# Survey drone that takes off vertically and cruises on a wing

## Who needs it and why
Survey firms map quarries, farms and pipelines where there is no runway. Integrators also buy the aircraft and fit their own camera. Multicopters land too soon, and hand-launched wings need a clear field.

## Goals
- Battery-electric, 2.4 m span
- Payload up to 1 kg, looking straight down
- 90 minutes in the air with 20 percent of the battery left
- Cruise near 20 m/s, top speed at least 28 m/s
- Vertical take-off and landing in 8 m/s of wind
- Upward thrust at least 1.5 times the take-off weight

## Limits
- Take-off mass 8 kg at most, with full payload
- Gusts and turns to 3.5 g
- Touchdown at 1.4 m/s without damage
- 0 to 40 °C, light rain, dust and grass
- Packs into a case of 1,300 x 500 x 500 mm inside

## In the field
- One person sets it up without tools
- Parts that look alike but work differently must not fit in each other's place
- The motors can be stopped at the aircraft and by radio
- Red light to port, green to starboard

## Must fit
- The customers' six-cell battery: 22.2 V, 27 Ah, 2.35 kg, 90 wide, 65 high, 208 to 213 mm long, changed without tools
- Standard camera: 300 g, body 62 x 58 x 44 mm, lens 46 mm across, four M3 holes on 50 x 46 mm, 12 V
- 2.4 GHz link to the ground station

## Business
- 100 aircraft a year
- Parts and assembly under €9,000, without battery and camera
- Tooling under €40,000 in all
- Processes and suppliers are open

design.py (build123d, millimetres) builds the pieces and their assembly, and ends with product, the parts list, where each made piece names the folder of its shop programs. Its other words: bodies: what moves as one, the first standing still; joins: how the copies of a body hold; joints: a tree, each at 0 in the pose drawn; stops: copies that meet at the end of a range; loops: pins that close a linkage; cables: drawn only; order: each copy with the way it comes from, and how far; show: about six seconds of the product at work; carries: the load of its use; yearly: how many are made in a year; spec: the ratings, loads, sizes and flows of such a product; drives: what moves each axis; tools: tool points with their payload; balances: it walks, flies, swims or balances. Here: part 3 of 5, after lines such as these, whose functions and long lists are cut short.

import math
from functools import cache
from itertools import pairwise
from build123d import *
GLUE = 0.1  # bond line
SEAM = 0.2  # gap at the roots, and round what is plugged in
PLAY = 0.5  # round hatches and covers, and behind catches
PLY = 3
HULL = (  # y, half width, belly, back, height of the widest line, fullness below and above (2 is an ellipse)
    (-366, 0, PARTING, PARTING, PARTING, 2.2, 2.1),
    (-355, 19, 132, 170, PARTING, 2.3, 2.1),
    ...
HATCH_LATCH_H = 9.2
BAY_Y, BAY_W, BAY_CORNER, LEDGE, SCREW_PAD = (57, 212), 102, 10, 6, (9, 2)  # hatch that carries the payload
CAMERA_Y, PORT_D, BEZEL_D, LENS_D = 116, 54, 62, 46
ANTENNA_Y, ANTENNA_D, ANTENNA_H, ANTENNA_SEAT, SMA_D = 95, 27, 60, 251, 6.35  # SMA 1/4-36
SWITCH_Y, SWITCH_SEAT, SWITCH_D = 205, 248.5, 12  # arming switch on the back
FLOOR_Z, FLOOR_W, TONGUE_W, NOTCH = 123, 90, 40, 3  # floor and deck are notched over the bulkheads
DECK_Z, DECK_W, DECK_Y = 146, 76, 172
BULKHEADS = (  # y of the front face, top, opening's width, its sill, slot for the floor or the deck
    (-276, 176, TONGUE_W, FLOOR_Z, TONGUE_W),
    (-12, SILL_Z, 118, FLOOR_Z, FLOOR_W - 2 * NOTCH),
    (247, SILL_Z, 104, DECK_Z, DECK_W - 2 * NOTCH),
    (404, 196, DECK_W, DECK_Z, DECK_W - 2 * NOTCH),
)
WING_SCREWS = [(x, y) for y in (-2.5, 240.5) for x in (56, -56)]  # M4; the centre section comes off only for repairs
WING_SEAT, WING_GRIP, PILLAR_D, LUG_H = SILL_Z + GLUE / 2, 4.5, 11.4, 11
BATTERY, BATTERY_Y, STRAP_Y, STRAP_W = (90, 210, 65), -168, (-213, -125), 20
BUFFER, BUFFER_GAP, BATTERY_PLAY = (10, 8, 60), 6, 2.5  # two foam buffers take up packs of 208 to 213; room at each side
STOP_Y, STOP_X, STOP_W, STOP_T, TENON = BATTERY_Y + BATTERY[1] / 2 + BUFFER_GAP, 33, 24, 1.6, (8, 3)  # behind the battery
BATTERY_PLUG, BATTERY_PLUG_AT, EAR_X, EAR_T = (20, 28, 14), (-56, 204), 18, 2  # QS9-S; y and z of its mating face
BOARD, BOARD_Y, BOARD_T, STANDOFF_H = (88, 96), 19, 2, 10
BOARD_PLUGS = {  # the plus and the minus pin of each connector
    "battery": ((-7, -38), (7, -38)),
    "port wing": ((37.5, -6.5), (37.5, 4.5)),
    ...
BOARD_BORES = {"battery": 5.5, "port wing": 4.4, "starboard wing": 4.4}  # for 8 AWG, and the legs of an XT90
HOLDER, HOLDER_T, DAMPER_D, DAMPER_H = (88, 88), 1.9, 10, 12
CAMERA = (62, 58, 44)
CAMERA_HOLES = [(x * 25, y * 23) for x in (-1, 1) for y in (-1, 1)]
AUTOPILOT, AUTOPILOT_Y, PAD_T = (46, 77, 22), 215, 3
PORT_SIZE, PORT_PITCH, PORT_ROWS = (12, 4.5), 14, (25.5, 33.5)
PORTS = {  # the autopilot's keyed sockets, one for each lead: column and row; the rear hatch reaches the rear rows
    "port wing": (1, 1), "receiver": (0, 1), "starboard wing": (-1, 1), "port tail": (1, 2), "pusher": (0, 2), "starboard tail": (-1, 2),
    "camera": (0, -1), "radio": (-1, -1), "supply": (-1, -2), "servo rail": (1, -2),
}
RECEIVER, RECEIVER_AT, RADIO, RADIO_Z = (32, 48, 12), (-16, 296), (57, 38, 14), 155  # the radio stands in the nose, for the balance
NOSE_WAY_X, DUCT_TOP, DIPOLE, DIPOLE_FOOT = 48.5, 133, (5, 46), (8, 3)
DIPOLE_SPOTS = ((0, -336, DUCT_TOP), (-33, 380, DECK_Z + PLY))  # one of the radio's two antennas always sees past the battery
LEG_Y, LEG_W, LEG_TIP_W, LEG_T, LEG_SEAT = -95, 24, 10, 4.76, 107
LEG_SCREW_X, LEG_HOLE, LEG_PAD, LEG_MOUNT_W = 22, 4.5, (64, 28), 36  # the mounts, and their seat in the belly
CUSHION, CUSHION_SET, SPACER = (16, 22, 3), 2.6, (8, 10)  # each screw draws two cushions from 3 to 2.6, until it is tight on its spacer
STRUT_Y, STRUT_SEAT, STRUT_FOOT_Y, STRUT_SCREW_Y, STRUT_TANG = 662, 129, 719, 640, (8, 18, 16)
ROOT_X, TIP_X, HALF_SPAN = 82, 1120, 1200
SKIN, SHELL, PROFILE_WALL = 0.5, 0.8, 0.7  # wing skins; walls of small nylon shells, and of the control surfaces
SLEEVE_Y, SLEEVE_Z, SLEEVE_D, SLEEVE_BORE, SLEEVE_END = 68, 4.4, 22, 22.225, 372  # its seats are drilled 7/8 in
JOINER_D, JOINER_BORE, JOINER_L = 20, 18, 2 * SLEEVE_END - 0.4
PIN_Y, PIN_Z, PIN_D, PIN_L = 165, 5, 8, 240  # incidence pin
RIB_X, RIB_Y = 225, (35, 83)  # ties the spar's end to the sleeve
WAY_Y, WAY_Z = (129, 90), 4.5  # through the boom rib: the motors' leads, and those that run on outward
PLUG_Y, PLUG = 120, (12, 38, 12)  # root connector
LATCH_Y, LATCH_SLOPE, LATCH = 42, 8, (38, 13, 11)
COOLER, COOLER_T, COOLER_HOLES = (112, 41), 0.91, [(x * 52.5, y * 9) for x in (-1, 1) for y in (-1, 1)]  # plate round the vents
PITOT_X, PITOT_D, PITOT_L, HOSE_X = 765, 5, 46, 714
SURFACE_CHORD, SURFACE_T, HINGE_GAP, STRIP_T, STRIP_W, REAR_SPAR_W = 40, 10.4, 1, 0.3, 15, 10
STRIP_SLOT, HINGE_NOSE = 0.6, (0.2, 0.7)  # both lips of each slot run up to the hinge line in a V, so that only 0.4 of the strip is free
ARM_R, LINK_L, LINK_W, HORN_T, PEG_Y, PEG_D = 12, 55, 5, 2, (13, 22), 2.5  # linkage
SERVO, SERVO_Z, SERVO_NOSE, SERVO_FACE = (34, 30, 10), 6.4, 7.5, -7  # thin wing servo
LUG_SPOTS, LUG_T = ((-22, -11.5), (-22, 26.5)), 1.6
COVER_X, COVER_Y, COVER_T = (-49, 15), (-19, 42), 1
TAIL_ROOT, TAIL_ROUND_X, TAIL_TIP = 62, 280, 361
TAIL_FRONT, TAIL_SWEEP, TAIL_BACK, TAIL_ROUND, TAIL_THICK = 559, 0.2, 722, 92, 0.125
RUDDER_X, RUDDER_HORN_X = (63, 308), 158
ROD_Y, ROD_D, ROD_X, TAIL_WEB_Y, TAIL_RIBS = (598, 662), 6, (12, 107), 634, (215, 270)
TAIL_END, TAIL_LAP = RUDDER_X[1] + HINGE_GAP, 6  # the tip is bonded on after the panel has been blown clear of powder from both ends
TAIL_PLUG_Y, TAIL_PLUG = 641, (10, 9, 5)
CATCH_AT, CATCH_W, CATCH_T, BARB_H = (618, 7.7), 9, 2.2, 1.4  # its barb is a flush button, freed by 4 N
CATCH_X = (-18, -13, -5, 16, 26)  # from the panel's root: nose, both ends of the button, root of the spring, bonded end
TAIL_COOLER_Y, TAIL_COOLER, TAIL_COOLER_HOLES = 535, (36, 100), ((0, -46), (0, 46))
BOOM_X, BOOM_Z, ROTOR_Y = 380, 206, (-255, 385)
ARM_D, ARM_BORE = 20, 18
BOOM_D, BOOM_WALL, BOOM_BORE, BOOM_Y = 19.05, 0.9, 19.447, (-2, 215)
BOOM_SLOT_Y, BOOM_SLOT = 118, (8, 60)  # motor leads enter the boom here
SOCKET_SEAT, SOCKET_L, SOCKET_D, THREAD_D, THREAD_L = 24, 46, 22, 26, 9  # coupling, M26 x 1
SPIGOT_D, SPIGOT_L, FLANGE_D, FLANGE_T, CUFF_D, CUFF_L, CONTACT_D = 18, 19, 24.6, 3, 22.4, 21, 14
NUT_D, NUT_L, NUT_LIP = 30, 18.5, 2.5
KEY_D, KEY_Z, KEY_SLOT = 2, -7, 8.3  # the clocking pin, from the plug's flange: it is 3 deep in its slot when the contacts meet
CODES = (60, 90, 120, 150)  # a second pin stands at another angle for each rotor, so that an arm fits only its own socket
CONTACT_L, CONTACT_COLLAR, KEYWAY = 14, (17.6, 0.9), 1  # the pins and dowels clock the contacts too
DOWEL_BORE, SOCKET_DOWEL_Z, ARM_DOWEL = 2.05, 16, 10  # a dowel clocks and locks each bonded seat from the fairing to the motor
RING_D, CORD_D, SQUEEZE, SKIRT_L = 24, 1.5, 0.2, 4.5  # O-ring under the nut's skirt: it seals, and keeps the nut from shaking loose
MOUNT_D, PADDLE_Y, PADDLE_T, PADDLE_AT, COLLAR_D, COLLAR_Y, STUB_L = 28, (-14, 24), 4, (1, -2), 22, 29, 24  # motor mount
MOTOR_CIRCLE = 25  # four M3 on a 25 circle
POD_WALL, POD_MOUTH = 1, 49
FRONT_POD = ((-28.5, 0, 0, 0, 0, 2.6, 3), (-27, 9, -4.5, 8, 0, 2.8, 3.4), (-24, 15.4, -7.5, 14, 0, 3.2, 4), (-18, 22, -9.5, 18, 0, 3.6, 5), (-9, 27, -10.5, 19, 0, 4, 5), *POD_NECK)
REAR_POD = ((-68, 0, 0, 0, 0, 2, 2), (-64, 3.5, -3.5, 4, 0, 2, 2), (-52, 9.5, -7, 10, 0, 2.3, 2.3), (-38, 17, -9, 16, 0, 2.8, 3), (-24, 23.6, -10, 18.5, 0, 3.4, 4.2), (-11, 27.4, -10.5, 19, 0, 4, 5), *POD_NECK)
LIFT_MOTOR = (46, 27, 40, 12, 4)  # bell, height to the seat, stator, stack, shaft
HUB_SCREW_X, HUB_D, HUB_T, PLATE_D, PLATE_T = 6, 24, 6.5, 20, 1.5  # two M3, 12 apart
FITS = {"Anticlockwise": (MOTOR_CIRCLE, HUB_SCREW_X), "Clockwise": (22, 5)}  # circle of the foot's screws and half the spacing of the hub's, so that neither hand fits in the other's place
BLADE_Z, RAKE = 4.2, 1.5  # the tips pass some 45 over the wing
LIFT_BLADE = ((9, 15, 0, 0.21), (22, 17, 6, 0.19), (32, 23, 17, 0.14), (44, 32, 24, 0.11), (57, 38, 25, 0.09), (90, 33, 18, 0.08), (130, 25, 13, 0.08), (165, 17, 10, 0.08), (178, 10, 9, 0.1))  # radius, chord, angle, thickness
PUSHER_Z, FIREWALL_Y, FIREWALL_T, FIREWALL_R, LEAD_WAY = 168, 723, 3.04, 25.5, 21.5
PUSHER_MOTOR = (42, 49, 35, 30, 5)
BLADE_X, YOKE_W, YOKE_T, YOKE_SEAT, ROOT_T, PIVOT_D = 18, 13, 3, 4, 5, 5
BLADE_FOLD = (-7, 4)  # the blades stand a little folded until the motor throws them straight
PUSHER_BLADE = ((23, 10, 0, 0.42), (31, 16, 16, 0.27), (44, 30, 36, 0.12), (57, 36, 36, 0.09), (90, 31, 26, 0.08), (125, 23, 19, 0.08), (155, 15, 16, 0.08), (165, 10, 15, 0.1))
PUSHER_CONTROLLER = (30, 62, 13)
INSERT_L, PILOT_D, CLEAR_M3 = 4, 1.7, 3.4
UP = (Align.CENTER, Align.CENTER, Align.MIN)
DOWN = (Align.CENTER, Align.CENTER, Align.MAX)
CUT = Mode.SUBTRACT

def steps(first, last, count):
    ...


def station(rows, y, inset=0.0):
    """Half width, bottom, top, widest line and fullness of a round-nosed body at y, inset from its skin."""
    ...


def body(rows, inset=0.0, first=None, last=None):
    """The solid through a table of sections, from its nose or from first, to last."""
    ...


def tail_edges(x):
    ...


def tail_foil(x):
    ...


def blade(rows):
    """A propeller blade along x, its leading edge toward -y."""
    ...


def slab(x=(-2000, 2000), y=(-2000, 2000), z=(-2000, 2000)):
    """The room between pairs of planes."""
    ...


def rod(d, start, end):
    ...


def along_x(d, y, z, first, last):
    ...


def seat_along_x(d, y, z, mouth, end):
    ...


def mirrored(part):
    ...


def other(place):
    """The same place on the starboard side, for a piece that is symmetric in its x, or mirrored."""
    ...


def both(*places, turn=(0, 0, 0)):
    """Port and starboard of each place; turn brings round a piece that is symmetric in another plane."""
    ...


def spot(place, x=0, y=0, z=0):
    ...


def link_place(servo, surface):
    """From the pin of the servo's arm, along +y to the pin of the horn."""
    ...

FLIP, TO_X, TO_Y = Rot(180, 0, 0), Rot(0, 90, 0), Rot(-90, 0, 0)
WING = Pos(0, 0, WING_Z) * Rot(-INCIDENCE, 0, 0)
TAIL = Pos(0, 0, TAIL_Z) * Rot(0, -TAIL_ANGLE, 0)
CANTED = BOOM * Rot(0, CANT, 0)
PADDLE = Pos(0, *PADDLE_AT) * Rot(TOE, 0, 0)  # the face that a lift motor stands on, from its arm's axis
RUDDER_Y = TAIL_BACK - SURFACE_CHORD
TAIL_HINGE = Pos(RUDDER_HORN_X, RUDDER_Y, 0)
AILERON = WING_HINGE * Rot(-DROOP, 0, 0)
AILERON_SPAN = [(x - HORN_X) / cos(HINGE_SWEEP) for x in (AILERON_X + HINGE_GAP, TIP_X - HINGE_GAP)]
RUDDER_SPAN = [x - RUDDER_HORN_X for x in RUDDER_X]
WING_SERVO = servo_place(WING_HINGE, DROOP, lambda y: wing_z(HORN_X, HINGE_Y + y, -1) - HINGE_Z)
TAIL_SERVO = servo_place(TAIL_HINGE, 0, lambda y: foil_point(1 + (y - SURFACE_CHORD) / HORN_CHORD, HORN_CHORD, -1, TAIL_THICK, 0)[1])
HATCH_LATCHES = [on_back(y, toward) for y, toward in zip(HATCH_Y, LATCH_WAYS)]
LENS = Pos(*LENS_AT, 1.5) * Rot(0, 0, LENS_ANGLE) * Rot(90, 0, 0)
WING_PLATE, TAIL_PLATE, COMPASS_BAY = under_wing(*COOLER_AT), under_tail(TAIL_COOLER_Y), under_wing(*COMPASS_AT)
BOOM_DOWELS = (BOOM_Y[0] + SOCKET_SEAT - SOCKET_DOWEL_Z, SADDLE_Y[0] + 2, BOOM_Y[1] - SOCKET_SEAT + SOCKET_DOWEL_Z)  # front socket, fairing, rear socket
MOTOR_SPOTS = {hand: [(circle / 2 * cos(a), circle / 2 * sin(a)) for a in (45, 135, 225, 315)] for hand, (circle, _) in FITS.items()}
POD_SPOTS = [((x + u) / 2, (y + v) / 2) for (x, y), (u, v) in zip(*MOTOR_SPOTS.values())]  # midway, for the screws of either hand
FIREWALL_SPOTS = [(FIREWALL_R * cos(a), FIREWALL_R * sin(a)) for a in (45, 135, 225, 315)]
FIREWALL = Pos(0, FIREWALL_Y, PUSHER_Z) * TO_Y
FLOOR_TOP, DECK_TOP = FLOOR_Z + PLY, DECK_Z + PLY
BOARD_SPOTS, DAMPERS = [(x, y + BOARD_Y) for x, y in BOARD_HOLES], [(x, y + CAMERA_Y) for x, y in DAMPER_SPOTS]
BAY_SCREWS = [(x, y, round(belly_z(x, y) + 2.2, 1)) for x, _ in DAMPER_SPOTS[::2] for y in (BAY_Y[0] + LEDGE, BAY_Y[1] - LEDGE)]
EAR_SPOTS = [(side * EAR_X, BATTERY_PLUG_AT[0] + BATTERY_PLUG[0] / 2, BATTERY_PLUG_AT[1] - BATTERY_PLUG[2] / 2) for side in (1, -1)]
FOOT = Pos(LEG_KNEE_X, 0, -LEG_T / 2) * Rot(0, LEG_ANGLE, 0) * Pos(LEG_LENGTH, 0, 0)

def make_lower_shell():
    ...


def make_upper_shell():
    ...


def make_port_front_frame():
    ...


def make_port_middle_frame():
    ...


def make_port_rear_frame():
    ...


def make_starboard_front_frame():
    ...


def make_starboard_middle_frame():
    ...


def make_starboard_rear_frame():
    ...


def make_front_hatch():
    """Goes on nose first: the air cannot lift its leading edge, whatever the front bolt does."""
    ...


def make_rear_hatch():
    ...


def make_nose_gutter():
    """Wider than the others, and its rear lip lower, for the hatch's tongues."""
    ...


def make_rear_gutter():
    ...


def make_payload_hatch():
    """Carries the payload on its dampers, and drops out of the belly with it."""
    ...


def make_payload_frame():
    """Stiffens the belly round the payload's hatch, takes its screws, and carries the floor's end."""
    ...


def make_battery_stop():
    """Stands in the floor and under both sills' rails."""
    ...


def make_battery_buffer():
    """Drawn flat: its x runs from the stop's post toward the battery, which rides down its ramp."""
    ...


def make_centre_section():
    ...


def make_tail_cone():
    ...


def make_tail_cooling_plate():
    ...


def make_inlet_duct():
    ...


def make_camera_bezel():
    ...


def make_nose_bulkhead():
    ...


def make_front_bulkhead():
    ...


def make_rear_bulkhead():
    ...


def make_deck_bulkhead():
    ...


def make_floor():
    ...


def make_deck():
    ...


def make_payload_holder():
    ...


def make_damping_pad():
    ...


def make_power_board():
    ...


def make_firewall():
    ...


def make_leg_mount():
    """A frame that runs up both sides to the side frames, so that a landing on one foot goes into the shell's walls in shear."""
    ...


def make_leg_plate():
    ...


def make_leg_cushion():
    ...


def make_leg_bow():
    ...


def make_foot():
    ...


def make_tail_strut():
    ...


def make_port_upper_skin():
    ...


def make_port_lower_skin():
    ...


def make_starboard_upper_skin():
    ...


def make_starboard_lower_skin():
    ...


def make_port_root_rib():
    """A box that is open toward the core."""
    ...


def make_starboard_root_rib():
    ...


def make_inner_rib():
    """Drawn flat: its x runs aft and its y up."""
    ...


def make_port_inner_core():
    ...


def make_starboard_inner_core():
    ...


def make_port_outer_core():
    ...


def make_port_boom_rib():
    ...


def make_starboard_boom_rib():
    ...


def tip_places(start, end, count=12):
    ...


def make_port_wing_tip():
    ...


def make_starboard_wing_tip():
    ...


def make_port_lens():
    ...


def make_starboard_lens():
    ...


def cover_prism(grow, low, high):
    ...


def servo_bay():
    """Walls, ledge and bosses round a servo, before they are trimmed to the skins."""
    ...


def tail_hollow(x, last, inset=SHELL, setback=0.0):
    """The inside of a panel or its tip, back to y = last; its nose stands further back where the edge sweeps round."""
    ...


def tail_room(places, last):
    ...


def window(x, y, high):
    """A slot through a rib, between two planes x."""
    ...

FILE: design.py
@cache
def make_port_tail_panel():
    """Its cells run straight through, from the open tip to the servo's bay and to the root."""
    catch, (nose, lip) = Pos(TAIL_ROOT, *CATCH_AT), HINGE_NOSE
    bay_x, slot_y = [RUDDER_HORN_X + x for x in COVER_X], RUDDER_Y - STRIP_W / 2 - 0.5
    with BuildPart() as frame:  # web, rod sockets, ribs, the seat of the hinge and the servo's bay
        add(slab((bay_x[1] + 1, TAIL_END - TAIL_LAP - PLAY), (TAIL_WEB_Y, TAIL_WEB_Y + 1), (-20, 20)))
        for y in ROD_Y:
            add(along_x(ROD_D + 2.6, y, 0, TAIL_ROOT, ROD_X[1] + 1.5))
        add(slab((TAIL_ROOT, bay_x[0] + PLAY), (ROD_Y[1], RUDDER_Y), (-20, 20)))
        add(slab((TAIL_ROOT, bay_x[1]), (spot(TAIL_SERVO, 0, COVER_Y[1], 0)[1], RUDDER_Y), (-20, 20)))
        add(slab((TAIL_ROOT, TAIL_END + 5), (slot_y - 1, RUDDER_Y), (-1.2, 1.2)))
        for x in (ROD_X[1], *TAIL_RIBS):
            add(slab((x, x + 1), (500, 720), (-20, 20)))
        add(slab((TAIL_ROOT, TAIL_ROOT + TAIL_PLUG[0] - 1), (TAIL_PLUG_Y - 6.5, TAIL_PLUG_Y + 6.5), (-4.5, 4.5)))
        add(catch * slab((0, CATCH_X[4] + 1.5), (-6.5, 6.5), (-4, 9)))
        add(TAIL_SERVO * servo_bay())
    with BuildPart() as windows:  # for the jet that clears the powder
        for x in (TAIL_ROOT, ROD_X[1]):
            add(window((x - 1, x + 3), (tail_edges(x)[0] + 6, ROD_Y[0] - 7), 8))
        for x in bay_x:
            add(window((x - 3, x + 3), (TAIL_WEB_Y - 15, TAIL_WEB_Y - 2), 8))
            add(window((x - 3, x + 3), (TAIL_WEB_Y + 2, ROD_Y[1] - 6), 8))
        for x in TAIL_RIBS:
            add(window((x - 1, x + 2), (tail_edges(x)[0] + 6, TAIL_WEB_Y - 3), 9))
            add(window((x - 1, x + 2), (TAIL_WEB_Y + 4, slot_y - 4), 8))
    with BuildPart() as room:
        add([tail_room(places, RUDDER_Y - HINGE_GAP - 1.2) for places in ((TAIL_ROOT + 2, TAIL_ROUND_X), steps(TAIL_ROUND_X, TAIL_END + 3, 4))])
        add(frame.part, mode=CUT)
    with BuildPart() as mouth:  # of the servo's bay
        add(cover_prism(-1, 0.5, 2))
        add(servo_bay(), mode=CUT)
    with BuildPart() as panel:
        add([Solid.make_loft([tail_foil(x) for x in places]) for places in ((TAIL_ROOT, TAIL_ROUND_X), steps(TAIL_ROUND_X, TAIL_END, 4))])
        add(room.part, mode=CUT)
        add(windows.part, mode=CUT)
        add(TAIL_SERVO * cover_prism(PLAY, -5, COVER_T), mode=CUT)
        add(TAIL_SERVO * mouth.part, mode=CUT)
        with BuildSketch(Plane.YZ.offset(TAIL_ROOT - 1)):
            half = [(slot_y, STRIP_SLOT / 2), (RUDDER_Y - nose, STRIP_SLOT / 2), (RUDDER_Y - nose, lip), (RUDDER_Y - HINGE_GAP, SURFACE_T / 2), (RUDDER_Y - HINGE_GAP, 20), (TAIL_BACK + 5, 20)]
            Polygon(*[(y, -z) for y, z in half], *half[::-1], align=None)
        extrude(amount=TAIL_TIP, mode=CUT)
        for y in ROD_Y:
            add(seat_along_x(ROD_D + SEAM, y, 0, TAIL_ROOT, ROD_X[1]), mode=CUT)
        add(slab((0, TAIL_ROOT + 12), (TAIL_PLUG_Y - TAIL_PLUG[1] / 2 - GLUE, TAIL_PLUG_Y + TAIL_PLUG[1] / 2 + GLUE), (-TAIL_PLUG[2] / 2 - GLUE, TAIL_PLUG[2] / 2 + GLUE)), mode=CUT)
        add(catch * slab((-1, CATCH_X[4]), (-CATCH_W / 2 - GLUE, CATCH_W / 2 + GLUE), (-CATCH_T / 2 - GLUE, CATCH_T / 2 + GLUE)), mode=CUT)
        add(catch * slab((-1, CATCH_X[3]), (-CATCH_W / 2 - PLAY, CATCH_W / 2 + PLAY), (-3, CATCH_T / 2 + PLAY)), mode=CUT)
    return panel.part


def make_tail_tip():
    """A hollow cap with a spigot; turned over, it fits the other panel."""
    back = RUDDER_Y - STRIP_W / 2 - 2
    with BuildPart() as tip:
        add(Solid.make_loft([tail_foil(x) for x in tip_places(TAIL_END + GLUE, TAIL_TIP, 9)]))
        extrude(Face(tail_hollow(TAIL_END + 2 * GLUE, back, SHELL + GLUE)), amount=TAIL_LAP, dir=(-1, 0, 0))
        add(tail_room(steps(TAIL_END + 2, TAIL_TIP - 16, 5), TAIL_BACK - 18), mode=CUT)
        extrude(Face(tail_hollow(TAIL_END + 3, back - 1, 2 * SHELL, 2)), amount=TAIL_LAP + 4, dir=(-1, 0, 0), mode=CUT)
    return tip.part


def make_starboard_tail_panel():
    return mirrored(make_port_tail_panel())


def make_tail_catch():  # springs into a window of the tail cone
    (nose, button, barb, _, end), top = CATCH_X, CATCH_T / 2
    with BuildPart() as catch:
        with BuildSketch(Plane.XZ):
            Polygon((end, -top), (end, top), (barb, top), (barb, top + BARB_H), (button, top + BARB_H), (nose, top - 0.6), (nose, -top), align=None)
        extrude(amount=CATCH_W / 2, both=True)
    return catch.part


# ---------------------------------------------------------------- Booms

def make_boom_tube():
    with BuildPart() as tube:
        add(rod(BOOM_D, (0, BOOM_Y[0], 0), (0, BOOM_Y[1], 0)))
        add(rod(BOOM_D - 2 * BOOM_WALL, (0, BOOM_Y[0], 0), (0, BOOM_Y[1], 0)), mode=CUT)
        with BuildSketch():
            with Locations((0, BOOM_SLOT_Y)):
                SlotOverall(BOOM_SLOT[1], BOOM_SLOT[0], rotation=90)
            with Locations(*[(0, y) for y in BOOM_DOWELS]):
                Circle(DOWEL_BORE / 2)
        extrude(amount=BOOM_D, mode=CUT)
    return tube.part


def turned(profile):
    with BuildPart() as piece:
        with BuildSketch(Plane.XZ):
            Polygon(*[(d / 2, z) for d, z in profile], align=None)
        revolve(axis=Axis.Z)
    return piece.part


BOOM_SEAT_D, ARM_SEAT_D, LEAD = BOOM_D + 2 * GLUE, ARM_D + 2 * GLUE, 0.4
RELIEF_Z = SOCKET_L - THREAD_L
SOCKET_PROFILE = (  # diameter, z: the outside from the boom to the mouth, then the bore back
    (SOCKET_D - 2 * LEAD, 0), (SOCKET_D, LEAD), (SOCKET_D, SOCKET_SEAT - 1), (THREAD_D - 1, SOCKET_SEAT - 1), (THREAD_D, SOCKET_SEAT - 0.5), (THREAD_D, RELIEF_Z - 3), (RING_D, RELIEF_Z - 3),
    (RING_D, RELIEF_Z), (THREAD_D, RELIEF_Z), (THREAD_D, SOCKET_L - 0.8), (THREAD_D - 1.6, SOCKET_L),
    (SPIGOT_D + 2 * LEAD, SOCKET_L), (SPIGOT_D, SOCKET_L - LEAD), (SPIGOT_D, SOCKET_SEAT + 2), (CONTACT_D, SOCKET_SEAT + 2), (CONTACT_D, SOCKET_SEAT), (BOOM_SEAT_D, SOCKET_SEAT), (BOOM_SEAT_D, LEAD), (BOOM_SEAT_D + 2 * LEAD, 0),
)
PLUG_D = SPIGOT_D - 0.06
PLUG_PROFILE = (
    (PLUG_D - 2 * LEAD, -SPIGOT_L), (PLUG_D, LEAD - SPIGOT_L), (PLUG_D, 0), (FLANGE_D, 0), (FLANGE_D, FLANGE_T), (CUFF_D, FLANGE_T), (CUFF_D, FLANGE_T + CUFF_L - LEAD), (CUFF_D - LEAD, FLANGE_T + CUFF_L),
    (ARM_SEAT_D + LEAD, FLANGE_T + CUFF_L), (ARM_SEAT_D, FLANGE_T + CUFF_L - LEAD), (ARM_SEAT_D, FLANGE_T + 1), (CONTACT_D, FLANGE_T + 1), (CONTACT_D, LEAD - SPIGOT_L), (CONTACT_D + 2 * LEAD, -SPIGOT_L),
)
NUT_MOUTH, SKIRT_D = NUT_LIP - NUT_L, RING_D + 2 * CORD_D * (1 - SQUEEZE)
NUT_PROFILE = (
    (NUT_D - 0.8, NUT_MOUTH), (NUT_D, NUT_MOUTH + 0.4), (NUT_D, NUT_LIP - 1.5), (NUT_D - 3, NUT_LIP), (CUFF_D + 0.4, NUT_LIP), (CUFF_D + 0.4, 0),
    (THREAD_D + 0.4, 0), (THREAD_D + 0.4, -FLANGE_T), (THREAD_D, -FLANGE_T), (THREAD_D, NUT_MOUTH + SKIRT_L), (SKIRT_D, NUT_MOUTH + SKIRT_L), (SKIRT_D, NUT_MOUTH + 1.2), (SKIRT_D + 0.8, NUT_MOUTH),
)
STUB_D, STUB_END = ARM_BORE - 2 * GLUE, COLLAR_Y + STUB_L
MOUNT_PROFILE = (
    (0, PADDLE_Y[0]), (MOUNT_D, PADDLE_Y[0]), (MOUNT_D, PADDLE_Y[1] - 3), (COLLAR_D, PADDLE_Y[1]), (COLLAR_D, COLLAR_Y), (STUB_D, COLLAR_Y), (STUB_D, STUB_END - 0.6), (STUB_D - 1.2, STUB_END),
    (15, STUB_END), (15, COLLAR_Y + 2), (11, COLLAR_Y + 2), (11, PADDLE_Y[1] - 6), (0, PADDLE_Y[1] - 6),
)
PLUG_DOWEL_Z = FLANGE_T + 1 + ARM_DOWEL


def coupling_socket(code):
    with BuildPart() as socket:
        add(turned(SOCKET_PROFILE))
        for angle in (0, code):
            add(Rot(0, 0, angle) * slab((0, THREAD_D), (-(KEY_D + GLUE) / 2, (KEY_D + GLUE) / 2), (SOCKET_L - KEY_SLOT, SOCKET_L)), mode=CUT)
        add(along_x(DOWEL_BORE, 0, SOCKET_DOWEL_Z, 0, THREAD_D), mode=CUT)
    return socket.part


def make_coupling_socket():
    return coupling_socket(CODES[0])


def make_coupling_socket_b():
    return coupling_socket(CODES[1])


def make_coupling_socket_c():
    return coupling_socket(CODES[2])


def make_coupling_socket_d():
    return coupling_socket(CODES[3])


def make_coupling_plug():
    with BuildPart() as plug:
        add(turned(PLUG_PROFILE))
        for angle in (0, *CODES):
            add(Rot(0, 0, angle) * along_x(KEY_D, 0, KEY_Z, 0, FLANGE_D), mode=CUT)
        add(along_x(DOWEL_BORE, 0, PLUG_DOWEL_Z, 0, FLANGE_D), mode=CUT)
    return plug.part


def make_coupling_nut():
    return turned(NUT_PROFILE)


def motor_mount(hand):
    with BuildPart() as mount:
        add(turned(MOUNT_PROFILE).rotate(Axis.X, -90))
        for z in ((0, 50), (-50, -PADDLE_T)):
            add(PADDLE * slab((-50, 50), (-50, PADDLE_Y[1]), z), mode=CUT)
        for d, (x, y) in [(10, (0, 0)), *[(CLEAR_M3, at) for at in MOTOR_SPOTS[hand]]]:
            add(PADDLE * rod(d, (x, y, -10), (x, y, 10)), mode=CUT)
        add(rod(DOWEL_BORE, (0, COLLAR_Y + ARM_DOWEL, 0), (0, COLLAR_Y + ARM_DOWEL, ARM_D)), mode=CUT)
    return mount.part


def make_anticlockwise_motor_mount():
    return motor_mount("Anticlockwise")


def make_clockwise_motor_mount():
    return motor_mount("Clockwise")


def pod_half(rows, side):
    with BuildPart() as half:
        add(body(rows))
        add(body(rows, POD_WALL, None, rows[-1][0] - 4), mode=CUT)
        add(rod(ARM_D + SEAM, (0, COLLAR_Y, 0), (0, 70, 0)), mode=CUT)
        add(slab(z=sorted((side * GLUE / 2, side * 50))), mode=Mode.INTERSECT)
        if side > 0:
            add(PADDLE * rod(POD_MOUTH, (0, 0, -10), (0, 0, 30)), mode=CUT)
        else:
            for x, y in POD_SPOTS:
                add((PADDLE * rod(10.3, (x, y, -20), (x, y, -PADDLE_T))) & body(rows, POD_WALL / 2))
                add(PADDLE * rod(7.9, (x, y, -20), (x, y, 0)), mode=CUT)  # the motor's screws bear on the mount, not on the nylon
            add(PADDLE * rod(10, (0, 0, -20), (0, 0, 0)), mode=CUT)
    return half.part


def make_front_pod():
    return pod_half(FRONT_POD, -1)


def make_front_cowl():
    return pod_half(FRONT_POD, 1)


def make_rear_pod():
    return pod_half(REAR_POD, -1)


def make_rear_cowl():
    return pod_half(REAR_POD, 1)

# ---------------------------------------------------------------- Bought pieces

def tube(d, bore, length):
    with BuildPart() as piece:
        Cylinder(d / 2, length, align=UP)
        Cylinder(bore / 2, length, align=UP, mode=CUT)
    return piece.part


def make_arm(length):
    with BuildPart() as arm:
        add(tube(ARM_D, ARM_BORE, length))
        for z in (ARM_DOWEL, length - ARM_DOWEL):
            add(rod(DOWEL_BORE, (0, 0, z), (0, -ARM_D, z)), mode=CUT)
    return arm.part


def dowel(length):
    return turned(((0, 0), (KEY_D - 0.4, 0), (KEY_D, 0.2), (KEY_D, length - 0.2), (KEY_D - 0.4, length), (0, length)))


def screw(d, length, head, high, dome, key):
    """Origin under the head, shank toward -z."""
    with BuildPart() as piece:
        add(turned(((0, -length), (d * 0.77, -length), (d, 0.12 * d - length), (d, 0), (head, 0), (head, high - dome), (head - 1.4 * dome, high - 0.25 * dome), (head - 2 * dome, high), (0, high))))
        with BuildSketch(Plane.XY.offset(high)):
            RegularPolygon(key / 2, 6, major_radius=False)
        extrude(amount=-0.6 * high, mode=CUT)
    return piece.part


def button_screw(d, length):
    return screw(d, length, 1.9 * d, 0.55 * d, 0.45 * d, 2 + (d - 3) / 2)


def cap_screw(length):
    return screw(2, length, 3.8, 2, 0.2, 1.5)


def make_tapping_screw():
    with BuildPart() as piece:
        add(turned(((0, -6.5), (0.4, -6.5), (2.2, -4.74), (2.2, 0), (4.2, 0), (4.2, 1.06), (2.8, 1.83), (0, 1.83))))
        with Locations((0, 0, 1.83)):
            Box(2, 0.45, 1.6, mode=CUT)
            Box(0.45, 2, 1.6, mode=CUT)
    return piece.part


def hexagon(d, flats, high, collar=0):
    with BuildPart() as piece:
        with BuildSketch():
            RegularPolygon(flats / 2, 6, major_radius=False)
        extrude(amount=high)
        if collar:
            Cylinder(flats / 2 - 0.5, high + collar, align=UP)
        Cylinder(d / 2, high + collar, align=UP, mode=CUT)
    return piece.part


def insert(d, length):
    with BuildPart() as piece:
        Cylinder(d / 2 + 0.5, length, align=DOWN)
        Cylinder(d / 2, length, align=DOWN, mode=CUT)
    return piece.part


def casing(size, edge=1.5):
    with BuildPart() as piece:
        Box(*size, align=UP)
        fillet(piece.edges().filter_by(Axis.Z), edge)
    return piece.part


MOTOR_FOOT, BELL_TOP = 5, 5


def bearing_size(motor):
    return {4: (9, 4), 5: (11, 5)}[motor[4]]  # 684ZZ, 685ZZ


def motor_base(motor, circle=MOTOR_CIRCLE):
    _, high, stator, _, shaft = motor
    outer, wide = bearing_size(motor)
    with BuildPart() as base:
        with BuildSketch():
            Circle(stator / 2)
            with PolarLocations(stator / 2, 4, 45):
                Circle(stator * 0.17, mode=CUT)
            with PolarLocations(circle / 2, 4):
                Circle(1.5, mode=CUT)
        extrude(amount=MOTOR_FOOT)
        Cylinder(7.5, high - BELL_TOP - 0.5, align=UP)
        Cylinder(shaft / 2 + 1.5, high, align=UP, mode=CUT)
        with Locations((0, 0, 0), (0, 0, high - BELL_TOP - 0.5 - wide)):
            Cylinder(outer / 2, wide, align=UP, mode=CUT)
    return base.part


def motor_bearing(motor):
    outer, wide = bearing_size(motor)
    return tube(outer, motor[4] + 0.06, wide)


def motor_windings(motor):
    """Twelve wound teeth on a laminated ring."""
    _, high, stator, stack, _ = motor
    with BuildPart() as windings:
        with Locations((0, 0, (MOTOR_FOOT + high - BELL_TOP) / 2 + 0.2)):
            Cylinder(9.5, stack)
            with PolarLocations(stator / 4 + 4, 12):
                Box(stator / 2 - 10.6, 4.4, stack + 3)
            with PolarLocations(stator / 2 - 1.1, 12):
                Box(1.4, stator / 5.4, stack)
            Cylinder(7.5, high, mode=CUT)
    return windings.part


def motor_bell(motor, screw_x=HUB_SCREW_X):
    """Steel ring with fourteen magnets, spoked top, shaft, and the propeller's seat: a pilot of 4 and two M3."""
    bell_d, high, stator, stack, shaft = motor
    with BuildPart() as bell:
        with Locations((0, 0, MOTOR_FOOT + 0.5)):
            Cylinder(bell_d / 2, high - MOTOR_FOOT - 1.5, align=UP)
            chamfer(bell.edges().sort_by(Axis.Z)[-1], 0.8)
            Cylinder(bell_d / 2 - 1.2, high - MOTOR_FOOT - 3.5, align=UP, mode=CUT)
        with Locations((0, 0, (MOTOR_FOOT + high - BELL_TOP) / 2 + 0.2)):
            with PolarLocations((stator + bell_d) / 4 - 0.3, 14):
                Box((bell_d - stator) / 2 - 1.2, stator / 6, stack)
        with Locations((0, 0, high)):
            with PolarLocations((stator + 20) / 4, 6, 30):
                Cylinder((stator - 20) / 4 - 0.3, 8, mode=CUT)
            Cylinder(9, BELL_TOP, align=DOWN)
            Cylinder(shaft / 2, high + 1.5, align=DOWN)
            Cylinder(2, YOKE_T, align=UP)
            with GridLocations(2 * screw_x, 0, 2, 1):
                Cylinder(1.5, BELL_TOP, align=DOWN, mode=CUT)
        with Locations((0, 0, -GLUE)):
            Cylinder(shaft / 2 + 1.2, 0.6, align=DOWN)  # circlip
    return bell.part


def seat_holes(screw_x=HUB_SCREW_X):
    """What a propeller and its plate have for the motor's pilot and screws."""
    with BuildSketch() as holes:
        Circle(2.02)
        with GridLocations(2 * screw_x, 0, 2, 1):
            Circle(1.6)
    return holes.sketch


def lift_propeller(clockwise):
    holes, vane = seat_holes(FITS["Clockwise" if clockwise else "Anticlockwise"][1]), blade(LIFT_BLADE).rotate(Axis.Y, -RAKE).translate((0, 0, BLADE_Z))
    with BuildPart() as propeller:
        Cylinder(HUB_D / 2, HUB_T, align=UP)
        for angle in (0, 180):
            add((vane if clockwise else vane.mirror(Plane.XZ)).rotate(Axis.Z, angle))
        extrude(holes, amount=HUB_T, mode=CUT)
    return propeller.part


def make_propeller_plate():
    holes = seat_holes()
    with BuildPart() as plate:
        Cylinder(PLATE_D / 2, PLATE_T, align=UP)
        extrude(holes, amount=PLATE_T, mode=CUT)
        with GridLocations(0, 2 * FITS["Clockwise"][1], 1, 2):  # crosswise, for the other hand
            Cylinder(1.6, PLATE_T, align=UP, mode=CUT)
    return plate.part


def make_pusher_yoke():
    holes = seat_holes()
    with BuildPart() as yoke:
        with BuildSketch():
            SlotOverall(2 * BLADE_X + YOKE_W, YOKE_W)
        extrude(amount=YOKE_T)
        Box(2 * BLADE_X - YOKE_W - 1, YOKE_W + 4, YOKE_T + ROOT_T, align=UP)  # the hub stops the folding blades
        extrude(holes, amount=YOKE_SEAT, mode=CUT)
        with Locations((0, 0, YOKE_SEAT)):
            Box(2 * HUB_SCREW_X + 6.4, 6.4, ROOT_T, align=UP, mode=CUT)
        with GridLocations(2 * BLADE_X, 0, 2, 1):
            add(turned(((0, YOKE_T), (PIVOT_D, YOKE_T), *[(d, YOKE_T + ROOT_T + z) for d, z in ((PIVOT_D, 0.1), (9, 0.1), (9, 1), (7, 1.6), (0, 1.6))])))
    return yoke.part


def make_pusher_blade():
    """Origin on its pivot; it thrusts toward +z, turning anticlockwise."""
    with BuildPart() as piece:
        add(blade(PUSHER_BLADE).mirror(Plane.XZ).translate((-BLADE_X, 0, 0)))
        Cylinder(YOKE_W / 2, ROOT_T)
        Cylinder(PIVOT_D / 2 + 0.03, ROOT_T, mode=CUT)
    return piece.part


def make_o_ring():
    with BuildPart() as ring:
        Torus((RING_D + CORD_D) / 2, CORD_D / 2)
    return ring.part


def controller(size):
    """A motor controller with its fins toward -z."""
    with BuildPart() as piece:
        add(casing(size))
        with GridLocations(size[0] / 8, 0, 7, 1):
            Box(size[0] / 16, size[1] - 6, 2, align=UP, mode=CUT)
    return piece.part


def make_servo_case():
    """Origin on the output's axis, in the plane of the pushrod."""
    with BuildPart() as case:
        add(slab((SERVO_FACE - SERVO[0], SERVO_FACE), (-SERVO_NOSE, SERVO[1] - SERVO_NOSE), (-SERVO[2] / 2, SERVO[2] / 2)))
        fillet(case.edges().filter_by(Axis.X), 1)
        with BuildSketch():
            with Locations((LUG_SPOTS[0][0], (LUG_SPOTS[0][1] + LUG_SPOTS[1][1]) / 2)):
                RectangleRounded(7, LUG_SPOTS[1][1] - LUG_SPOTS[0][1] + 6, 2)
            with Locations(*LUG_SPOTS):
                Circle(1.2, mode=CUT)
        extrude(amount=LUG_T / 2, both=True)
        add(along_x(5.06, 0, 0, SERVO_FACE - 6, SERVO_FACE), mode=CUT)
    return case.part


def make_servo_output():
    with BuildPart() as output:
        with BuildSketch(Plane.YZ.offset(-LINK_W / 2)):
            Circle(4)
            with Locations((0, -ARM_R / 2)):
                SlotCenterToCenter(ARM_R, 5, rotation=90)
            with Locations((0, -ARM_R)):
                Circle(1, mode=CUT)
        extrude(amount=-3)
        add(along_x(5, 0, 0, SERVO_FACE - 5.9, -LINK_W / 2))
        add(along_x(4, 0, 0, -LINK_W / 2, 1.2 - LINK_W / 2))
    return output.part


BALL_D, LINK_SHANK, PUSHROD_L = 4.8, 14, 40


def make_link_ball():
    with BuildPart() as ball:
        Sphere(BALL_D / 2)
        add(along_x(3.2, 0, 0, -LINK_W / 2, LINK_W / 2))
        add(along_x(2.05, 0, 0, -LINK_W, LINK_W), mode=CUT)
    return ball.part


def make_link_eye():
    with BuildPart() as eye:
        add(along_x(7, 0, 0, -1.3, 1.3))
        add(rod(2.4, (0, 2.8, 0), (0, 6, 0)))
        add(rod(4, (0, 4.5, 0), (0, LINK_SHANK, 0)))
        Sphere(BALL_D / 2 + 0.03, mode=CUT)
        add(rod(2, (0, 6, 0), (0, LINK_SHANK, 0)), mode=CUT)
    return eye.part


def connector(size, pins, male):
    """One half of a plug: it mates along x at the origin, the male half lying toward +x."""
    with BuildPart() as half:
        add(slab((0, size[0]) if male else (-size[0], 0), (-size[1] / 2, size[1] / 2), (-size[2] / 2, size[2] / 2)))
        chamfer(half.edges().filter_by(Axis.X), 0.4)
        for y, d in pins:
            add(along_x(d + (0 if male else GLUE), y, 0, -5 - (not male), 0), mode=Mode.ADD if male else CUT)
    return half.part


ROOT_PINS = ((-13.5, 4.5), (13.5, 4.5), *[(y, 1) for y in steps(-8, 8, 8)])
TAIL_PINS = ((-2.5, 0.8), (0, 0.8), (2.5, 0.8))
BATTERY_PINS = [(x, 7) for x, _ in BOARD_PLUGS["battery"]]
WING_PLUG, WING_PINS = (17, 22, 11), ((-5.5, 4.5), (5.5, 4.5))  # XT90


def make_battery_socket():
    """The male half: the battery's lead ends in the shrouded one."""
    with BuildPart() as socket:
        add(connector(BATTERY_PLUG, BATTERY_PINS, True))
        with BuildSketch(Plane.XY.offset(-BATTERY_PLUG[2] / 2)):
            with Locations((BATTERY_PLUG[0] / 2, 0)):
                SlotOverall(2 * EAR_X + 8, 8, rotation=90)
                with GridLocations(0, 2 * EAR_X, 1, 2):
                    Circle(1.6, mode=CUT)
        extrude(amount=EAR_T)
    return socket.part


def make_wing_socket():
    with BuildPart() as socket:
        add(connector(WING_PLUG, WING_PINS, False))
        for y, _ in WING_PINS:
            add(along_x(BOARD_BORES["port wing"] - GLUE, y, 0, -WING_PLUG[0] - BOARD_T - 1.5, -WING_PLUG[0]))  # solder legs
    return socket.part


def arm_contacts(male):
    """Origin on the mating face. The keyway ends on the plug's pin; the female half has a collar to bear on."""
    back = 1 if male else -1
    pin = KEY_Z + SPIGOT_L if male else SOCKET_L - SPIGOT_L - GLUE - SOCKET_DOWEL_Z
    with BuildPart() as half:
        Cylinder((CONTACT_D - GLUE) / 2, CONTACT_L, align=UP if male else DOWN)
        if not male:
            Cylinder(CONTACT_COLLAR[0] / 2, CONTACT_COLLAR[1], align=DOWN)
        add(slab((CONTACT_D / 2 - KEYWAY - GLUE, CONTACT_D), (-DOWEL_BORE / 2, DOWEL_BORE / 2), sorted((back * (pin - DOWEL_BORE / 2), back * CONTACT_L))), mode=CUT)
        with PolarLocations(3.8, 3):
            if male:
                Cylinder(1.75, 5, align=DOWN)
            else:
                CounterSinkHole(1.8, 2.3, 6)
    return half.part


LATCH_PIVOT, LATCH_LIFT = (17, -2.2), 10
BOLT_THROW, BOLT_REACH, BOLT_H, BOLT_RAMP = 7.5, 6, 8, 45  # the ramp begins behind the seam, so a hatch clicks shut


def make_wing_latch_case():
    x, z = LATCH_PIVOT
    with BuildPart() as case:
        add(slab((0, LATCH[0]), (-LATCH[1] / 2, LATCH[1] / 2), (-LATCH[2], 0)))
        add(slab((-1, 31), (-3.7, 3.7), (-3.4, 1)), mode=CUT)
        add(Pos(x, 0, z) * Rot(0, LATCH_LIFT, 0) * slab((-8, 14), (-3.7, 3.7), (-3.4 - z, 3)), mode=CUT)
        add(rod(2.06, (x, -6, z), (x, 6, z)), mode=CUT)
        with Locations((LATCH[0] - 4, 0, 0)):
            CounterBoreHole(1.2, 2.4, LATCH[2] - 1.5)
    return case.part


def make_wing_latch_hook():
    x, z = LATCH_PIVOT
    with BuildPart() as hook:
        with BuildSketch(Plane.XZ):
            Polygon((30, -3.4), (30, 0), (-14, 0), (-14, -3), (-8, -7), (-6.1, -7), (-6.1, -3.4), align=None)
        extrude(amount=3.5, both=True)
        add(rod(2, (x, -5.9, z), (x, 5.9, z)))
    return hook.part


def make_hatch_latch_case():
    with BuildPart() as case:
        add(slab((-5, 5), (-30, -4.1), (-HATCH_LATCH_H, 0.3)))
        add(slab((-7.5, 7.5), (-42.5, -2.5), (0.3, 1.1)))
        add(slab((-3.05, 3.05), (-28.5, 0), (-BOLT_H - 0.05, -1.45)), mode=CUT)
        add(slab((-2.6, 2.6), (-19 - BOLT_THROW, -13), (-2, 2)), mode=CUT)
    return case.part


def make_hatch_latch_bolt():
    with BuildPart() as bolt:
        with BuildSketch(Plane.YZ):
            Polygon((-20.5, -BOLT_H), (BOLT_REACH - (BOLT_H - 2) * math.tan(math.radians(BOLT_RAMP)), -BOLT_H), (BOLT_REACH, -2), (BOLT_REACH, -1.5), (-20.5, -1.5), align=None)
        extrude(amount=3, both=True)
        add(slab((-2.5, 2.5), (-19, -13), (-2, 2.4)))
    return bolt.part


def make_antenna():
    with BuildPart() as antenna:
        Cylinder(ANTENNA_D / 2, ANTENNA_H, align=UP)
        fillet(antenna.edges().sort_by(Axis.Z)[-1], 3)
        Cylinder(5.5, 2.5, align=UP, mode=CUT)
        Cylinder(SMA_D / 2, 9, align=UP, mode=CUT)
    return antenna.part


def make_antenna_socket():
    with BuildPart() as socket:
        with BuildSketch():
            RegularPolygon(4.5, 6, major_radius=False)
        extrude(amount=-6)
        Cylinder(SMA_D / 2, 12, align=UP)
    return socket.part


def make_pitot_probe():
    return turned(((1.2, -12), (PITOT_D, -12), (PITOT_D, 0), (10, 0), (10, 3), (PITOT_D, 9), (PITOT_D, PITOT_L - 3), (2.5, PITOT_L), (1.2, PITOT_L)))


def make_position_light():
    return turned(((0, -5), (3.9, -5), (3.9, -0.1), (3, -0.1), (2.6, 2), (1.4, 3.2), (0, 3.2)))


def make_strap():
    with BuildPart() as strap:
        with BuildSketch(Plane.XZ):
            RectangleRounded(BATTERY[0] + 2.4, BATTERY[2] + PLY + 2.4, 1.2)
            Rectangle(BATTERY[0], BATTERY[2] + PLY, mode=CUT)
        extrude(amount=STRAP_W / 2, both=True)
    return strap.part


def make_damper():
    with BuildPart() as damper:
        Cylinder(DAMPER_D / 2, DAMPER_H, align=UP)
        Cylinder(1.5, INSERT_L, align=DOWN)
        with Locations((0, 0, DAMPER_H)):
            Hole(1.5, 5)
    return damper.part


CAMERA_Z = FLOOR_Z + PLY + DAMPER_H + HOLDER_T
LENS_MOUNT = (42, 5)  # M42 x 1
LENS_L = CAMERA_Z - station(HULL, CAMERA_Y)[1] + 1


def make_camera_body():
    with BuildPart() as camera:
        add(casing(CAMERA, 3))
        with Locations(*CAMERA_HOLES):
            Cylinder(1.5, 6, align=UP, mode=CUT)
        Cylinder(LENS_MOUNT[0] / 2, LENS_MOUNT[1] + 2, align=UP, mode=CUT)
    return camera.part


def make_camera_lens():
    groove = [(d, z - LENS_L) for d, z in ((0, 2.5), (26, 2.5), (26, 0.9), (23, 0.9), (23, 0))]
    return turned((*groove, (LENS_D - 2, -LENS_L), (LENS_D, 1 - LENS_L), (LENS_D, 0), (LENS_MOUNT[0], 0), LENS_MOUNT, (0, LENS_MOUNT[1])))


def make_camera_glass():
    return turned(((0, 0.2), (16, 0.5), (22, 0.9), (25.9, 0.9), (25.9, 2.45), (0, 2.45)))


def port_spot(name):
    column, row = PORTS[name]
    return column * PORT_PITCH, math.copysign(PORT_ROWS[abs(row) - 1], row)


def make_autopilot():
    with BuildPart() as autopilot:
        add(casing((*AUTOPILOT[:2], AUTOPILOT[2] - 8), 3))
        Box(AUTOPILOT[0] - 8, AUTOPILOT[0] - 4, AUTOPILOT[2], align=UP)  # the heated block of inertial sensors
        with Locations(*[(*port_spot(name), AUTOPILOT[2] - 8) for name in PORTS]):
            Box(*PORT_SIZE, 8, mode=CUT)
    return autopilot.part


def make_radio_antenna():
    (d, high), (foot, thick) = DIPOLE, DIPOLE_FOOT
    return turned(((0, 0), (foot, 0), (foot, thick), (d, thick), (d, high - 1), (d - 2, high), (0, high)))


def make_arming_switch():
    return turned(((0, -12), (SWITCH_D, -12), (SWITCH_D, 0), (15, 0), (15, 2), (9, 2), (9, 4.5), (0, 4.5)))


# ---------------------------------------------------------------- Assembly
# Paired copies run port, starboard; rotors run front port, front starboard, rear port, rear starboard;
# servos run port aileron, starboard aileron, port ruddervator, starboard ruddervator.

TAILS = both(TAIL)
ARM_PLACES = (CANTED * Pos(0, ROTOR_Y[0], 0), CANTED * Pos(0, ROTOR_Y[1], 0) * Rot(0, 0, 180))
COUPLING_PLACES = (CANTED * Pos(0, BOOM_Y[0] + SOCKET_SEAT, 0) * Rot(90, 0, 0) * Rot(0, 0, 90), CANTED * Pos(0, BOOM_Y[1] - SOCKET_SEAT, 0) * TO_Y * Rot(0, 0, -90))
ARMS, COUPLINGS = both(*ARM_PLACES), both(*COUPLING_PLACES, turn=(0, 0, 180))
PLUGS = [p * Pos(0, 0, SOCKET_L) for p in COUPLINGS]
TUBE_START = SOCKET_L - SOCKET_SEAT + FLANGE_T + 1
ARM_L = (BOOM_Y[0] - TUBE_START - ROTOR_Y[0] - COLLAR_Y, ROTOR_Y[1] - COLLAR_Y - BOOM_Y[1] - TUBE_START)
MOTORS = [p * PADDLE for p in ARMS]
HUBS = [p * Pos(0, 0, LIFT_MOTOR[1]) for p in MOTORS]
PUSHER = FIREWALL * Pos(0, 0, FIREWALL_T)
PUSHER_SEAT = PUSHER * Pos(0, 0, PUSHER_MOTOR[1])
PIVOTS = [PUSHER_SEAT * Rot(0, 0, a) * Pos(BLADE_X, 0, YOKE_T + ROOT_T / 2 + 0.05) * Rot(0, 0, fold) * FLIP for a, fold in zip((0, 180), BLADE_FOLD)]
COOLERS = both(WING * WING_PLATE)
SERVO_PLACES, SURFACE_PLACES = (WING * WING_SERVO, TAIL * TAIL_SERVO), (WING * AILERON, TAIL * TAIL_HINGE)
LINK_PLACES = [link_place(*pair) for pair in zip(SERVO_PLACES, SURFACE_PLACES)]
BAYS, SURFACES, LINKS = both(*SERVO_PLACES), both(*SURFACE_PLACES), both(*LINK_PLACES)
SERVO_AXES = [p * Pos(0, 0, SERVO_Z) for p in SERVO_PLACES]
LINK_ENDS = [p * end for p in LINKS for end in (Pos(), Pos(0, LINK_L, 0) * Rot(0, 0, 180))]
LEGS, STRUT = Pos(0, LEG_Y, LEG_SEAT), Pos(0, STRUT_Y, STRUT_SEAT)
LEG_SEATS = LEGS * Pos(LEG_SCREW_X, 0, 0)
BOARD_Z = FLOOR_TOP + STANDOFF_H
BATTERY_SOCKET = Pos(0, *BATTERY_PLUG_AT) * Rot(0, 0, 90)
WING_SOCKETS = [Pos(plus[0], BOARD_Y + (plus[1] + minus[1]) / 2, BOARD_Z + BOARD_T + WING_PLUG[0]) * Rot(0, -90, 0) for plus, minus in (BOARD_PLUGS["port wing"], BOARD_PLUGS["starboard wing"])]
PIN_TOP, INWARD = THREAD_D / 2 - 1, Rot(0, -90, 0)
UPRIGHT, RIB_PLANE = Rot(90, 0, 0), Plane.YZ.location
UNDER_SLEEVES = [WING * Pos(0, SLEEVE_Y, 0) * Rot(0, 0, a) * Pos(0, PLY / 2, 0) * UPRIGHT for a in (0, 180)]
COMPASS_PLACE = other(WING * COMPASS_BAY)
HINGE_MIDDLES = [p * Pos(sum(span) / 2, 0, 0) for p, span in zip(SURFACE_PLACES, (AILERON_SPAN, RUDDER_SPAN))]


def bearings(places, motor):
    return [p * Pos(0, 0, z) for p in places for z in (0, motor[1] - BELL_TOP - 0.5 - bearing_size(motor)[1])]


def each(places, piece):
    return [place * piece for place in places]


def sided(places, spots):
    """The spots on the port side and then on the starboard side, for each place in turn."""
    return [both(place * at)[side] for place in places for side in (0, 1) for at in spots]


if __name__ == "__main__":
    assembly = Compound(children=[
        Pos() * make_lower_shell(),  # Lower shell-1
        Pos() * make_upper_shell(),  # Upper shell-1
        Pos() * make_centre_section(),  # Centre section-1
        *each([Pos(*at, WING_SEAT) for at in WING_SCREWS], insert(4, 8)),  # Wing insert
        *each([Pos(*at, WING_SEAT + WING_GRIP) for at in WING_SCREWS], button_screw(4, 12)),  # Wing screw
        Pos() * make_tail_cone(),  # Tail cone-1
        Pos() * make_front_hatch(),  # Front hatch-1
        Pos() * make_rear_hatch(),  # Rear hatch-1
        *each(HATCH_LATCHES, make_hatch_latch_case()),  # Hatch latch case
        *each(HATCH_LATCHES, make_hatch_latch_bolt()),  # Hatch latch bolt
        Pos() * make_nose_gutter(),  # Nose gutter-1
        Pos() * make_rear_gutter(),  # Rear gutter-1
        Pos() * make_payload_frame(),  # Payload frame-1
        Pos() * make_payload_hatch(),  # Payload hatch-1
        *each([Pos(x, y, z + SCREW_PAD[1]) * FLIP for x, y, z in BAY_SCREWS], insert(3, INSERT_L)),  # Hatch insert
        *each([Pos(*at) * FLIP for at in BAY_SCREWS], button_screw(3, 6)),  # Hatch screw
        Pos() * make_inlet_duct(),  # Inlet duct-1
        Pos() * make_camera_bezel(),  # Camera bezel-1
        Pos(0, BULKHEADS[0][0] + PLY, 0) * UPRIGHT * make_nose_bulkhead(),  # Nose bulkhead-1
        Pos(0, BULKHEADS[1][0] + PLY, 0) * UPRIGHT * make_front_bulkhead(),  # Front bulkhead-1
        Pos(0, BULKHEADS[2][0] + PLY, 0) * UPRIGHT * make_rear_bulkhead(),  # Rear bulkhead-1
        Pos(0, BULKHEADS[3][0] + PLY, 0) * UPRIGHT * make_deck_bulkhead(),  # Deck bulkhead-1
        Pos() * make_port_front_frame(),  # Port front frame-1
        Pos() * make_starboard_front_frame(),  # Starboard front frame-1
        Pos() * make_port_middle_frame(),  # Port middle frame-1
        Pos() * make_starboard_middle_frame(),  # Starboard middle frame-1
        Pos() * make_port_rear_frame(),  # Port rear frame-1
        Pos() * make_starboard_rear_frame(),  # Starboard rear frame-1
        Pos(0, 0, FLOOR_Z) * make_floor(),  # Floor-1
        Pos(0, 0, DECK_Z) * make_deck(),  # Deck-1
        WING * Pos(-ROOT_X, SLEEVE_Y, SLEEVE_Z) * TO_X * tube(SLEEVE_D, JOINER_D + GLUE, 2 * ROOT_X),  # Centre sleeve-1
        WING * Pos(-JOINER_L / 2, SLEEVE_Y, SLEEVE_Z) * TO_X * tube(JOINER_D, JOINER_BORE, JOINER_L),  # Wing joiner-1
        WING * Pos(-PIN_L / 2, PIN_Y, PIN_Z) * TO_X * tube(PIN_D, PIN_D - 2, PIN_L),  # Incidence pin-1
        *each(both(WING * Pos(ROOT_X, PLUG_Y, WAY_Z), turn=(0, 0, 180)), connector(PLUG, ROOT_PINS, False)),  # Root socket
        *each(both(TAIL * Pos(TAIL_ROOT - SEAM, TAIL_PLUG_Y, 0), turn=(0, 0, 180)), connector(TAIL_PLUG, TAIL_PINS, False)),  # Tail socket
        Pos(0, ANTENNA_Y, ANTENNA_SEAT - 4) * make_antenna_socket(),  # Antenna socket-1
        Pos(0, ANTENNA_Y, ANTENNA_SEAT) * hexagon(SMA_D, 8, 2),  # Antenna nut-1
        Pos(0, ANTENNA_Y, ANTENNA_SEAT) * make_antenna(),  # Antenna-1

        Pos(0, BATTERY_Y, FLOOR_TOP) * casing(BATTERY, 4),  # Battery-1
        *each([Pos(0, y, FLOOR_Z + (BATTERY[2] + PLY) / 2) for y in STRAP_Y], make_strap()),  # Battery strap
        Pos() * make_battery_stop(),  # Battery stop-1
        *each([Pos(x + BUFFER[0] / 2, STOP_Y, FLOOR_TOP + 2) * Rot(0, 0, -90) * UPRIGHT for x in (STOP_X, -STOP_X)], make_battery_buffer()),  # Battery buffer
        *each([Pos(*at) for at in EAR_SPOTS], insert(3, INSERT_L)),  # Socket insert
        *each([Pos(x, y, z + EAR_T) for x, y, z in EAR_SPOTS], button_screw(3, 6)),  # Socket screw
        BATTERY_SOCKET * make_battery_socket(),  # Battery socket-1
        BATTERY_SOCKET * connector(BATTERY_PLUG, BATTERY_PINS, False),  # Battery plug-1
        *each(WING_SOCKETS, make_wing_socket()),  # Wing socket
        *each(WING_SOCKETS, connector(WING_PLUG, WING_PINS, True)),  # Wing plug
        *each([Pos(*at, FLOOR_TOP) for at in BOARD_SPOTS], hexagon(3, 5.5, STANDOFF_H)),  # Standoff
        *each([Pos(*at, FLOOR_Z) * FLIP for at in BOARD_SPOTS], button_screw(3, 8)),  # Standoff screw
        Pos(0, BOARD_Y, BOARD_Z) * make_power_board(),  # Power board-1
        *each([Pos(*at, BOARD_Z + BOARD_T) for at in BOARD_SPOTS], button_screw(3, 6)),  # Board screw
        *each([Pos(*at, FLOOR_TOP) for at in DAMPERS], insert(3, INSERT_L)),  # Damper insert
        *each([Pos(*at, FLOOR_TOP) for at in DAMPERS], make_damper()),  # Damper
        *each([Pos(*at, CAMERA_Z) for at in DAMPERS], button_screw(3, 6)),  # Damper screw
        Pos(0, CAMERA_Y, CAMERA_Z - HOLDER_T) * make_payload_holder(),  # Payload holder-1
        Pos(0, CAMERA_Y, CAMERA_Z) * make_camera_body(),  # Camera body-1
        Pos(0, CAMERA_Y, CAMERA_Z) * make_camera_lens(),  # Camera lens-1
        Pos(0, CAMERA_Y, CAMERA_Z - LENS_L) * make_camera_glass(),  # Camera glass-1
        *each([Pos(x, y + CAMERA_Y, CAMERA_Z - HOLDER_T) * FLIP for x, y in CAMERA_HOLES], button_screw(3, 6)),  # Camera screw
        Pos(0, AUTOPILOT_Y, DECK_TOP) * make_damping_pad(),  # Damping pad-1
        Pos(0, AUTOPILOT_Y, DECK_TOP + PAD_T) * make_autopilot(),  # Autopilot-1
        Pos(*RECEIVER_AT, DECK_TOP) * casing(RECEIVER),  # Satellite receiver-1
        Pos(0, BULKHEADS[0][0], RADIO_Z) * UPRIGHT * casing(RADIO),  # Radio-1
        *each([Pos(*at) for at in DIPOLE_SPOTS], make_radio_antenna()),  # Radio antenna
        Pos(0, SWITCH_Y, SWITCH_SEAT) * make_arming_switch(),  # Arming switch-1
        Pos(0, SWITCH_Y, SWITCH_SEAT - 6) * hexagon(SWITCH_D, 14, 2),  # Switch nut-1

        Pos() * make_leg_mount(),  # Leg mount-1
        *each(both(LEG_SEATS * Pos(0, 0, SPACER[1])), make_leg_plate()),  # Leg plate
        *each(both(*[LEG_SEATS * Pos(0, 0, z - CUSHION[2] / 2) for z in (SPACER[1] - CUSHION_SET / 2, CUSHION_SET / 2)]), make_leg_cushion()),  # Leg cushion
        *each(both(LEG_SEATS), tube(SPACER[0], 4.2, SPACER[1])),  # Leg spacer
        LEGS * make_leg_bow(),  # Leg bow-1
        *each(both(LEG_SEATS * Pos(0, 0, -LEG_T) * FLIP), button_screw(4, 20)),  # Leg screw
        *each(both(LEGS * FOOT, turn=(0, 0, 180)), make_foot()),  # Foot
        STRUT * make_tail_strut(),  # Tail strut-1
        Pos(0, STRUT_SCREW_Y, STRUT_SEAT) * FLIP * insert(3, INSERT_L),  # Strut insert-1
        Pos(0, STRUT_SCREW_Y, STRUT_SEAT - 3) * FLIP * button_screw(3, 8),  # Strut screw-1

        TAIL_PLATE * make_tail_cooling_plate(),  # Tail cooling plate-1
        *each([TAIL_PLATE * Pos(*at) * FLIP for at in TAIL_COOLER_HOLES], make_tapping_screw()),  # Tail plate screw
        TAIL_PLATE * Pos(0, 0, COOLER_T) * controller(PUSHER_CONTROLLER),  # Pusher controller-1
        *each([FIREWALL * Pos(*at) for at in FIREWALL_SPOTS], insert(3, INSERT_L)),  # Firewall insert
        FIREWALL * make_firewall(),  # Firewall-1
        *each([PUSHER * Pos(*at) for at in FIREWALL_SPOTS], button_screw(3, 8)),  # Firewall screw
        *each([FIREWALL * Rot(0, 0, a) * Pos(MOTOR_CIRCLE / 2, 0, 0) * FLIP for a in range(0, 360, 90)], button_screw(3, 8)),  # Pusher screw
        PUSHER * motor_base(PUSHER_MOTOR),  # Pusher motor base-1
        PUSHER * motor_windings(PUSHER_MOTOR),  # Pusher motor windings-1
        *each(bearings([PUSHER], PUSHER_MOTOR), motor_bearing(PUSHER_MOTOR)),  # Pusher motor bearing
        PUSHER * motor_bell(PUSHER_MOTOR),  # Pusher motor bell-1
        PUSHER_SEAT * make_pusher_yoke(),  # Pusher yoke-1
        *each(PIVOTS, make_pusher_blade()),  # Pusher blade
        *each([PUSHER_SEAT * Pos(x, 0, YOKE_SEAT) for x in (HUB_SCREW_X, -HUB_SCREW_X)], button_screw(3, 8)),  # Yoke screw

        WING * make_port_upper_skin(),  # Port upper skin-1
        WING * make_port_lower_skin(),  # Port lower skin-1
        WING * make_starboard_upper_skin(),  # Starboard upper skin-1
        WING * make_starboard_lower_skin(),  # Starboard lower skin-1
        WING * make_port_root_rib(),  # Port root rib-1
        WING * make_starboard_root_rib(),  # Starboard root rib-1

        WING * make_port_boom_rib(),  # Port boom rib-1
        WING * make_starboard_boom_rib(),  # Starboard boom rib-1
        WING * make_port_wing_tip(),  # Port wing tip-1
        WING * make_starboard_wing_tip(),  # Starboard wing tip-1
        WING * LENS * make_port_lens(),  # Port lens-1
        other(WING * LENS) * make_starboard_lens(),  # Starboard lens-1
        WING * LENS * make_position_light(),  # Port light-1
        other(WING * LENS) * make_position_light(),  # Starboard light-1
        *each([WING * Pos(x, 0, 0) * RIB_PLANE for x in (RIB_X, -RIB_X - PLY)], make_inner_rib()),  # Inner rib
        WING * make_port_inner_core(),  # Port inner core-1
        WING * make_starboard_inner_core(),  # Starboard inner core-1
        WING * make_port_outer_core(),  # Port outer core-1
